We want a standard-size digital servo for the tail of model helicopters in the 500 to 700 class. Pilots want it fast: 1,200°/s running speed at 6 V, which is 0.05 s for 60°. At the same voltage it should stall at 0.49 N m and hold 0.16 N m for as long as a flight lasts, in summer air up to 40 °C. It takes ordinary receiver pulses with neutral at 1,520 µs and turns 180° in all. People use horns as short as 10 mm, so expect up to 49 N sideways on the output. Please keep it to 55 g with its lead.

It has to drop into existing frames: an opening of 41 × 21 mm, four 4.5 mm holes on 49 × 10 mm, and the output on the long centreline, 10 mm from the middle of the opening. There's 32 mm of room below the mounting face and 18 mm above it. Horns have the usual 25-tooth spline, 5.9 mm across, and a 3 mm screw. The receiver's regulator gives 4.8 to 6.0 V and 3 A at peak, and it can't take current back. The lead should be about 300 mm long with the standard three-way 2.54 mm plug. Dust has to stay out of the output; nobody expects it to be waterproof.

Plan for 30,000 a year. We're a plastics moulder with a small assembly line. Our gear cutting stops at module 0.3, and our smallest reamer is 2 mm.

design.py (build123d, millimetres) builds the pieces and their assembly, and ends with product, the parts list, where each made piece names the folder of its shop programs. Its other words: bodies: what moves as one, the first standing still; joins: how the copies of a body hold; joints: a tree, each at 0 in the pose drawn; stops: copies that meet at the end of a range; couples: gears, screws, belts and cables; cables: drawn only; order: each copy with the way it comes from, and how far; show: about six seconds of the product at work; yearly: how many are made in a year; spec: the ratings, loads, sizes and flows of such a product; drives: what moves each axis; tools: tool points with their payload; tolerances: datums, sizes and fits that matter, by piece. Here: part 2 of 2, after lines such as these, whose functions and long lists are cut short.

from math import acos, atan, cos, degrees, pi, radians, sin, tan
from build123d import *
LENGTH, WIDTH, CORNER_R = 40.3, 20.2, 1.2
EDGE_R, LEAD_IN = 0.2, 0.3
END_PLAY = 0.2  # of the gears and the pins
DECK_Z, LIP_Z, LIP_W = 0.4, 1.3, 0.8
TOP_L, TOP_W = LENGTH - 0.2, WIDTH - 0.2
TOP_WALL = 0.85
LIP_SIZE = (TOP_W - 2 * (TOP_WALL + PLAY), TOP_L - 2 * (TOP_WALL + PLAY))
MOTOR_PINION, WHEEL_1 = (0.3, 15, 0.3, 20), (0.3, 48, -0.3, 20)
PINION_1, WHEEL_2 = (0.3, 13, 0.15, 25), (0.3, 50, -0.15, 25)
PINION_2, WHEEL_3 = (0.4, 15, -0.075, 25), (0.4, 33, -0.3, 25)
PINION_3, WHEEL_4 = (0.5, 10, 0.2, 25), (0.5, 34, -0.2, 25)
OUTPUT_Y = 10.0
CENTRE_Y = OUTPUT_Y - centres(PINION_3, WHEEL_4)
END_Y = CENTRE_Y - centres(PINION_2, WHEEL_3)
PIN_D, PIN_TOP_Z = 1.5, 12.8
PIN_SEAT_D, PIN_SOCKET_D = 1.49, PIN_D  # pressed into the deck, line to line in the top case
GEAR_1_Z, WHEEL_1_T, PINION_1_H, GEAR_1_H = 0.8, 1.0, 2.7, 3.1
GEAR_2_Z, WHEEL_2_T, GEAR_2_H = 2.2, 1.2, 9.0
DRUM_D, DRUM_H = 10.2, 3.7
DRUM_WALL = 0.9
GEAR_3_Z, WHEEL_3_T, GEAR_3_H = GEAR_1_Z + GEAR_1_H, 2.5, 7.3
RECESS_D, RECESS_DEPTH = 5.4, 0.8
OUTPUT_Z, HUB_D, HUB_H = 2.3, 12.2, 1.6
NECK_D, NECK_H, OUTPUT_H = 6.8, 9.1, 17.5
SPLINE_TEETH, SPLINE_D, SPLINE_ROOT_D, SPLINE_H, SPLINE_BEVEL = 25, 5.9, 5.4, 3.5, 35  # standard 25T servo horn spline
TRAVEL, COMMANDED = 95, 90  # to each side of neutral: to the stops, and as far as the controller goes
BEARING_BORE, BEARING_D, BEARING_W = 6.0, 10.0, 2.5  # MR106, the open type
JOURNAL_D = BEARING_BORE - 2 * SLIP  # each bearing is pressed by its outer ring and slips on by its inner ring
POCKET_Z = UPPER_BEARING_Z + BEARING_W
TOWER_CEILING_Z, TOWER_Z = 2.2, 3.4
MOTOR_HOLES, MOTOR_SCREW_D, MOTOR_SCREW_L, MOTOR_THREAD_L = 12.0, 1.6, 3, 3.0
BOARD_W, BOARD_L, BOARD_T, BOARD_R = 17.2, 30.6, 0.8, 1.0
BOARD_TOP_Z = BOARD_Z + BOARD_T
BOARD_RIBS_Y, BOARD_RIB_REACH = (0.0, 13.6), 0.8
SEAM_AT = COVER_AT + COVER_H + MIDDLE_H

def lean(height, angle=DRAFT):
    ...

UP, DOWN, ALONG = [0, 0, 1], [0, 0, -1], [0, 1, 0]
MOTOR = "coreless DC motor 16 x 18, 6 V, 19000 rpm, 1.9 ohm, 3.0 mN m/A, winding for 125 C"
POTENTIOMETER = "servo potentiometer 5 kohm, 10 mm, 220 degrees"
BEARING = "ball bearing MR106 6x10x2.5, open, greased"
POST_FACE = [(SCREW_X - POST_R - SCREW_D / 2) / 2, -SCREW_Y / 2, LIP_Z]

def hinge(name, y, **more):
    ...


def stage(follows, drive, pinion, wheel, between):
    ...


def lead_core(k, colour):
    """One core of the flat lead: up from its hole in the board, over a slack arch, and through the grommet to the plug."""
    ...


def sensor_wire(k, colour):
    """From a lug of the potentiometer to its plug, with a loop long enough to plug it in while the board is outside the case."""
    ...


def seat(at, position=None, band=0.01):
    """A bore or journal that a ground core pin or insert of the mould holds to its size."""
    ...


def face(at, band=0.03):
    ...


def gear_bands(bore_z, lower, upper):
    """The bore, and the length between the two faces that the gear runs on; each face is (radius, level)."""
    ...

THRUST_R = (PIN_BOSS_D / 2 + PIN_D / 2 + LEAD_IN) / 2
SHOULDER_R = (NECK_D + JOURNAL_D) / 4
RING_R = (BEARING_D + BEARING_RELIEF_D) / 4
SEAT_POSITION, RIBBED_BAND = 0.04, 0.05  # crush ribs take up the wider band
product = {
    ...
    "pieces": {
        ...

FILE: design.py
        "Bottom cover": {"folder": "bottom_cover", "material": "PBT-GF30", "finish": "black plastic"},
        "Label": {"folder": "label", "material": "PET", "finish": "#d8182c plastic"},
        "Grommet": {"folder": "grommet", "material": "rubber NBR", "finish": "black rubber"},
        "Potentiometer strap": {"folder": "potentiometer_strap", "material": "stainless spring steel 301", "finish": "steel"},
        "Motor insulator": {"folder": "motor_insulator", "material": "PET", "finish": "white plastic"},
        "Motor pinion": {"folder": "motor_pinion", "material": "brass C360", "finish": "brass"},
        "First gear": {"folder": "first_gear", "material": "PEEK", "finish": "#c8b490 plastic"},
        "Second gear": {"folder": "second_gear", "material": "PEEK", "finish": "#c8b490 plastic"},
        "Third gear": {"folder": "third_gear", "material": "PEEK", "finish": "#c8b490 plastic"},
        "Output gear": {"folder": "output_gear", "material": "PEEK", "finish": "#c8b490 plastic"},
        "Control board": {"folder": "control_board", "material": "FR4", "finish": "green plastic"},
        "Motor": {"bought": MOTOR, "material": "steel", "finish": "zinc steel", "grams": 21.5, "threads": [
            {"male": False, "d": MOTOR_SCREW_D, "pitch": 0.35, "from": [x, 0, 0], "to": [x, 0, -MOTOR_THREAD_L]}
            for x in (-MOTOR_HOLES / 2, MOTOR_HOLES / 2)]},
        "Motor shaft": {"bought": MOTOR, "material": "steel", "finish": "steel", "grams": 0.5},
        "Potentiometer": {"bought": POTENTIOMETER, "material": "PBT-GF30", "finish": "dark grey plastic", "grams": 1.4},
        "Potentiometer shaft": {"bought": POTENTIOMETER, "material": "brass", "finish": "brass", "grams": 0.7},
        "Sensor socket": {"bought": "JST SH socket BM03B-SRSS-TB, 3 ways at 1.0 mm", "material": "PA6", "finish": "white plastic", "grams": 0.08},
        "Sensor plug": {"bought": "JST SH plug SHR-03V-S with three crimped wires, 32 AWG", "material": "PBT-GF30", "finish": "white plastic", "grams": 0.1},
        "Bearing inner ring": {"bought": BEARING, "material": "steel", "finish": "steel", "grams": 0.25},
        "Bearing outer ring": {"bought": BEARING, "material": "steel", "finish": "steel", "grams": 0.45},
        "Shaft seal": {"bought": "ORING 6x1", "finish": "black rubber"},
        "Centre pin": {"bought": "hardened and ground needle roller DIN 5402 1.5x15.8", "material": "bearing steel 100Cr6", "finish": "steel", "grams": 0.22},
        "End pin": {"bought": "hardened and ground needle roller DIN 5402 1.5x9.8", "material": "bearing steel 100Cr6", "finish": "steel", "grams": 0.14},
        "Case screw": {"bought": "TAPPING 1.8x30", "finish": "blackened steel"},
        "Motor screw, thread lock": {"bought": "ISO7045 M1.6x3", "finish": "blackened steel"},
        "Potentiometer screw": {"bought": "TAPPING 1.8x4.5", "finish": "zinc steel"},
        # The grams are those of the plug alone, without the 3.5 of its lead
        "Plug": {"bought": "flat 22 AWG servo lead with JR plug, 3 ways at 2.54 mm, 6 V DC 3 A supply and signal", "material": "PA6", "finish": "black plastic", "grams": 0.7},
    },
    "bodies": {
        "case": ["Middle case-1"],
        "output": ["Output gear-1", "Potentiometer shaft-1", "Bearing outer ring-1", "Bearing inner ring-2"],
        "third gear": ["Third gear-1"],
        "second gear": ["Second gear-1"],
        "first gear": ["First gear-1"],
        "rotor": ["Motor shaft-1", "Motor pinion-1"],
    },
    "joins": [
        ["Motor pinion-1", "Motor shaft-1", "press"],  # on the knurl
        ["Centre pin-1", "Middle case-1", "press"],
        ["End pin-1", "Middle case-1", "press"],
        ["Bearing outer ring-1", "Output gear-1", "press"],  # on crush ribs, as are the next four
        ["Bearing outer ring-2", "Top case-1", "press"],
        ["Potentiometer shaft-1", "Output gear-1", "press"],
        ["Top case-1", "Middle case-1", "press"],
        ["Control board-1", "Middle case-1", "press"],
        ["Control board-1", "Motor-1", "solder"],  # at the two tags
        ["Sensor socket-1", "Control board-1", "solder"],
        ["Sensor plug-1", "Sensor socket-1", "press"],  # the connector's friction lock
        ["Label-1", "Top case-1", "glue"],  # the film's own adhesive, as on the next
        ["Motor insulator-1", "Motor-1", "glue"],
    ],
    "joints": [
        hinge("output", OUTPUT_Y, range=[-TRAVEL, TRAVEL]),  # from stop to stop; the controller keeps short of both
        hinge("third gear", CENTRE_Y),
        hinge("second gear", END_Y),
        hinge("first gear", CENTRE_Y),
        hinge("rotor", END_Y),
    ],
    "stops": [{"joint": "output", "at": end, "between": ["Output gear-1", "Middle case-1"]} for end in (-TRAVEL, TRAVEL)],
    "couples": [
        stage("third gear", "output", PINION_3, WHEEL_4, ["Third gear-1", "Output gear-1"]),
        stage("second gear", "third gear", PINION_2, WHEEL_3, ["Second gear-1", "Third gear-1"]),
        stage("first gear", "second gear", PINION_1, WHEEL_2, ["First gear-1", "Second gear-1"]),
        stage("rotor", "first gear", MOTOR_PINION, WHEEL_1, ["Motor pinion-1", "First gear-1"]),
    ],
    # Stall: 2.9 A x 3.0 mN m/A x 92 x 0.69 (poorly greased), less 0.01 for the seal, is 0.54 N m; the current is trimmed down to 0.49.
    # 19000 rpm / 92, less the drag of seal and grease, is 1200 deg/s.
    # Rated and peak are the loads asked for. Hot, this motor misses both: at 125 C it stalls at 0.39 N m, and with poor grease
    # the 0.79 A to which the controller brings down a lasting stall leaves 0.14.
    "drives": [{"joint": "output", "by": ["Motor-1", "Motor shaft-1"], "rated": 0.16, "peak": 0.49, "speed": 1200, "brake": False}],
    # The lasting load at the tip of a 10 mm horn; the horn comes loose in the bag, so the load is put on the spline
    "tools": [{"on": "Output gear-1", "at": [0, OUTPUT_Y, SEAM_AT + OUTPUT_Z + OUTPUT_H], "payload_kg": 1.6}],
    # Rails:  +6V, 4.8 to 6.0 V and 3 A peak from the receiver, by the red and brown cores to J1: bridge Q1 to Q4 and regulator U2.
    #         +3V3, 10 mA from U2: controller U1 and potentiometer.
    # Motor:  from the bridge, by its two tags soldered into the board at M1. Each leg is interlocked, and the bridge brakes between pulses.
    #         It slows the motor by shorting it, so braking doesn't charge the rail.
    # Sensor: potentiometer to the controller's analogue input, by three wires and a keyed plug to the socket J2.
    # Command: pulses of 1.52 ms at neutral, by the orange core to the controller's timer input.
    # No holding brake, fan or stop button: cutting the supply stops the servo.
    "cables": [
        *[lead_core(k, colour) for k, colour in ((-1, "brown"), (0, "red"), (1, "orange"))],
        *[sensor_wire(k, colour) for k, colour in ((-1, "black"), (0, "yellow"), (1, "red"))],
    ],
    "order": [
        {"put": ["Middle case-1"]},
        {"put": ["Centre pin-1", "End pin-1"], "from": UP, "travel": 8},  # with an anvil under each seat
        # Deck down. The potentiometer comes with its wires and plug soldered on
        {"put": ["Potentiometer-1", "Potentiometer shaft-1"], "from": DOWN, "travel": 30},
        {"put": ["Potentiometer strap-1"], "from": DOWN, "travel": 18},
        {"put": [f"Potentiometer screw-{k}" for k in (1, 2)], "from": DOWN, "travel": 22},
        {"group": "motor", "steps": [
            {"put": ["Motor-1", "Motor shaft-1"]},
            {"put": ["Motor pinion-1"], "from": UP, "travel": 5},
            {"put": ["Motor insulator-1"], "from": DOWN, "travel": 5},
        ]},
        {"put": ["@motor"], "from": DOWN, "travel": 25},
        # Deck up. Pins and teeth get 0.1 g of PTFE-filled silicone grease, NLGI 2; the grease isn't drawn
        {"put": [f"Motor screw, thread lock-{k}" for k in (1, 2)], "from": UP, "travel": 14},
        {"put": ["First gear-1"], "from": UP, "travel": 14},
        {"put": ["Second gear-1"], "from": UP, "travel": 14},
        {"group": "output shaft", "steps": [
            {"put": ["Output gear-1"]},
            {"put": ["Bearing inner ring-1", "Bearing outer ring-1"], "from": DOWN, "travel": 5},
        ]},
        {"put": ["@output shaft"], "from": UP, "travel": 14},  # potentiometer at mid-travel, tab midway between the stops
        {"put": ["Third gear-1"], "from": UP, "travel": 18},
        {"group": "gear cover", "steps": [
            {"put": ["Top case-1"]},
            {"put": ["Shaft seal-1"], "from": DOWN, "travel": 17},
            {"put": ["Bearing inner ring-2", "Bearing outer ring-2"], "from": DOWN, "travel": 17},
            {"put": ["Label-1"], "from": UP, "travel": 8},
        ]},
        {"put": ["@gear cover"], "from": UP, "travel": 22},
        # Deck down, to the end. The board comes with lead and grommet on; the sensor's plug goes in as it is held over the opening
        {"group": "board", "steps": [
            {"put": ["Control board-1"]},
            {"put": ["Sensor socket-1"], "from": UP, "travel": 5},
            {"put": ["Sensor plug-1"], "from": UP, "travel": 5},
        ]},
        {"put": ["@board", "Grommet-1", "Plug-1"], "from": DOWN, "travel": 12},
        # The motor's tags are soldered on the open side; program, neutral and stall current are written through the test pads
        {"put": ["Bottom cover-1"], "from": DOWN, "travel": 6},
        {"put": [f"Case screw-{k}" for k in (1, 2, 3, 4)], "from": DOWN, "travel": 32},
    ],
    "show": [
        {"move": {"output": 60}, "seconds": 1.0},
        {"move": {"output": -60}, "seconds": 1.4},
        {"move": {"output": COMMANDED}, "seconds": 1.3},
        {"move": {"output": -COMMANDED}, "seconds": 1.4},
        {"move": {"output": 0}, "seconds": 0.9},
    ],
    "spec": {
        "grams": 50,
        "volts": 6,
        "size": [WIDTH, None, None],
        "loads": [
            {"joint": "output", "newton_metres": 0.49},
            {"on": "Output gear-1", "newtons": 49, "way": ALONG, "at": [0, OUTPUT_Y, SEAM_AT + OUTPUT_Z + OUTPUT_H - SPLINE_H / 2]},
        ],
    },
    # Each case is measured from its screw posts, its bearing seat and its end pin's seat. One half of its mould forms these, the other
    # pin's seat and the lip or skirt, so gear centres hold within 0.04. Four faces at 0.03 set each end play: 0.08 to 0.32.
    "tolerances": {
        "Middle case": {"general": "ISO 2768-mK", "datums": [POST_FACE, [JOURNAL_D / 2, OUTPUT_Y, OUTPUT_Z + 1], [PIN_SEAT_D / 2, END_Y, TOWER_Z + 1]], "features": [
            seat([JOURNAL_D / 2, OUTPUT_Y, OUTPUT_Z + 1]),
            seat([0, CENTRE_Y, 0], SEAT_POSITION),
            seat([0, END_Y, TOWER_Z + 1], SEAT_POSITION),
            seat([0, END_Y, 0], SEAT_POSITION),
            *[face([side * (LIP_SIZE[0] / 2 - lean(DECK_Z)), 0, DECK_Z]) for side in (-1, 1)],
            *[face([0, side * (LIP_SIZE[1] / 2 - lean(DECK_Z)), DECK_Z]) for side in (-1, 1)],
            face([THRUST_R, CENTRE_Y, GEAR_1_Z]),
            face([THRUST_R, END_Y, GEAR_2_Z + DRUM_H - DRUM_WALL]),
            face([SHOULDER_R, OUTPUT_Y, OUTPUT_Z]),
            face([BOARD_W / 2 - LEAD_IN, BOARD_RIBS_Y[0], BOARD_TOP_Z], 0.1),
        ]},
        "Top case": {"general": "ISO 2768-mK", "datums": [POST_FACE, [0, OUTPUT_Y, PIN_TOP_Z], [PIN_SOCKET_D / 2, END_Y, PIN_TOP_Z - 0.5]], "features": [
            seat([0, OUTPUT_Y, PIN_TOP_Z], band=RIBBED_BAND),
            *[seat([0, y, PIN_TOP_Z - 0.5], SEAT_POSITION) for y in (CENTRE_Y, END_Y)],
            *[face([side * (TOP_W / 2 - TOP_WALL - lean(DECK_Z)), 0, DECK_Z]) for side in (-1, 1)],
            *[face([0, side * (TOP_L / 2 - TOP_WALL - lean(DECK_Z)), DECK_Z]) for side in (-1, 1)],
            face([THRUST_R, CENTRE_Y, GEAR_3_Z + GEAR_3_H - RECESS_DEPTH + END_PLAY]),
            face([THRUST_R, END_Y, GEAR_2_Z + GEAR_2_H + END_PLAY]),
            face([RING_R, OUTPUT_Y, POCKET_Z]),
        ]},
        "First gear": gear_bands(WHEEL_1_T, (THRUST_R, 0), (THRUST_R, GEAR_1_H)),
        "Second gear": gear_bands(DRUM_H, (THRUST_R, DRUM_H - DRUM_WALL), (THRUST_R, GEAR_2_H)),
        "Third gear": gear_bands(WHEEL_3_T, (THRUST_R, 0), (THRUST_R, GEAR_3_H - RECESS_DEPTH)),
        "Output gear": {"general": "ISO 2768-fH", "datums": [[RING_R, 0, BEARING_W], [JOURNAL_D / 2, 0, NECK_H + 1]], "features": [
            seat([JOURNAL_D / 2, 0, NECK_H + 1]),
            seat([0, 0, 1], SEAT_POSITION, RIBBED_BAND),
            face([SHOULDER_R, 0, NECK_H]),
        ]},
    },
}
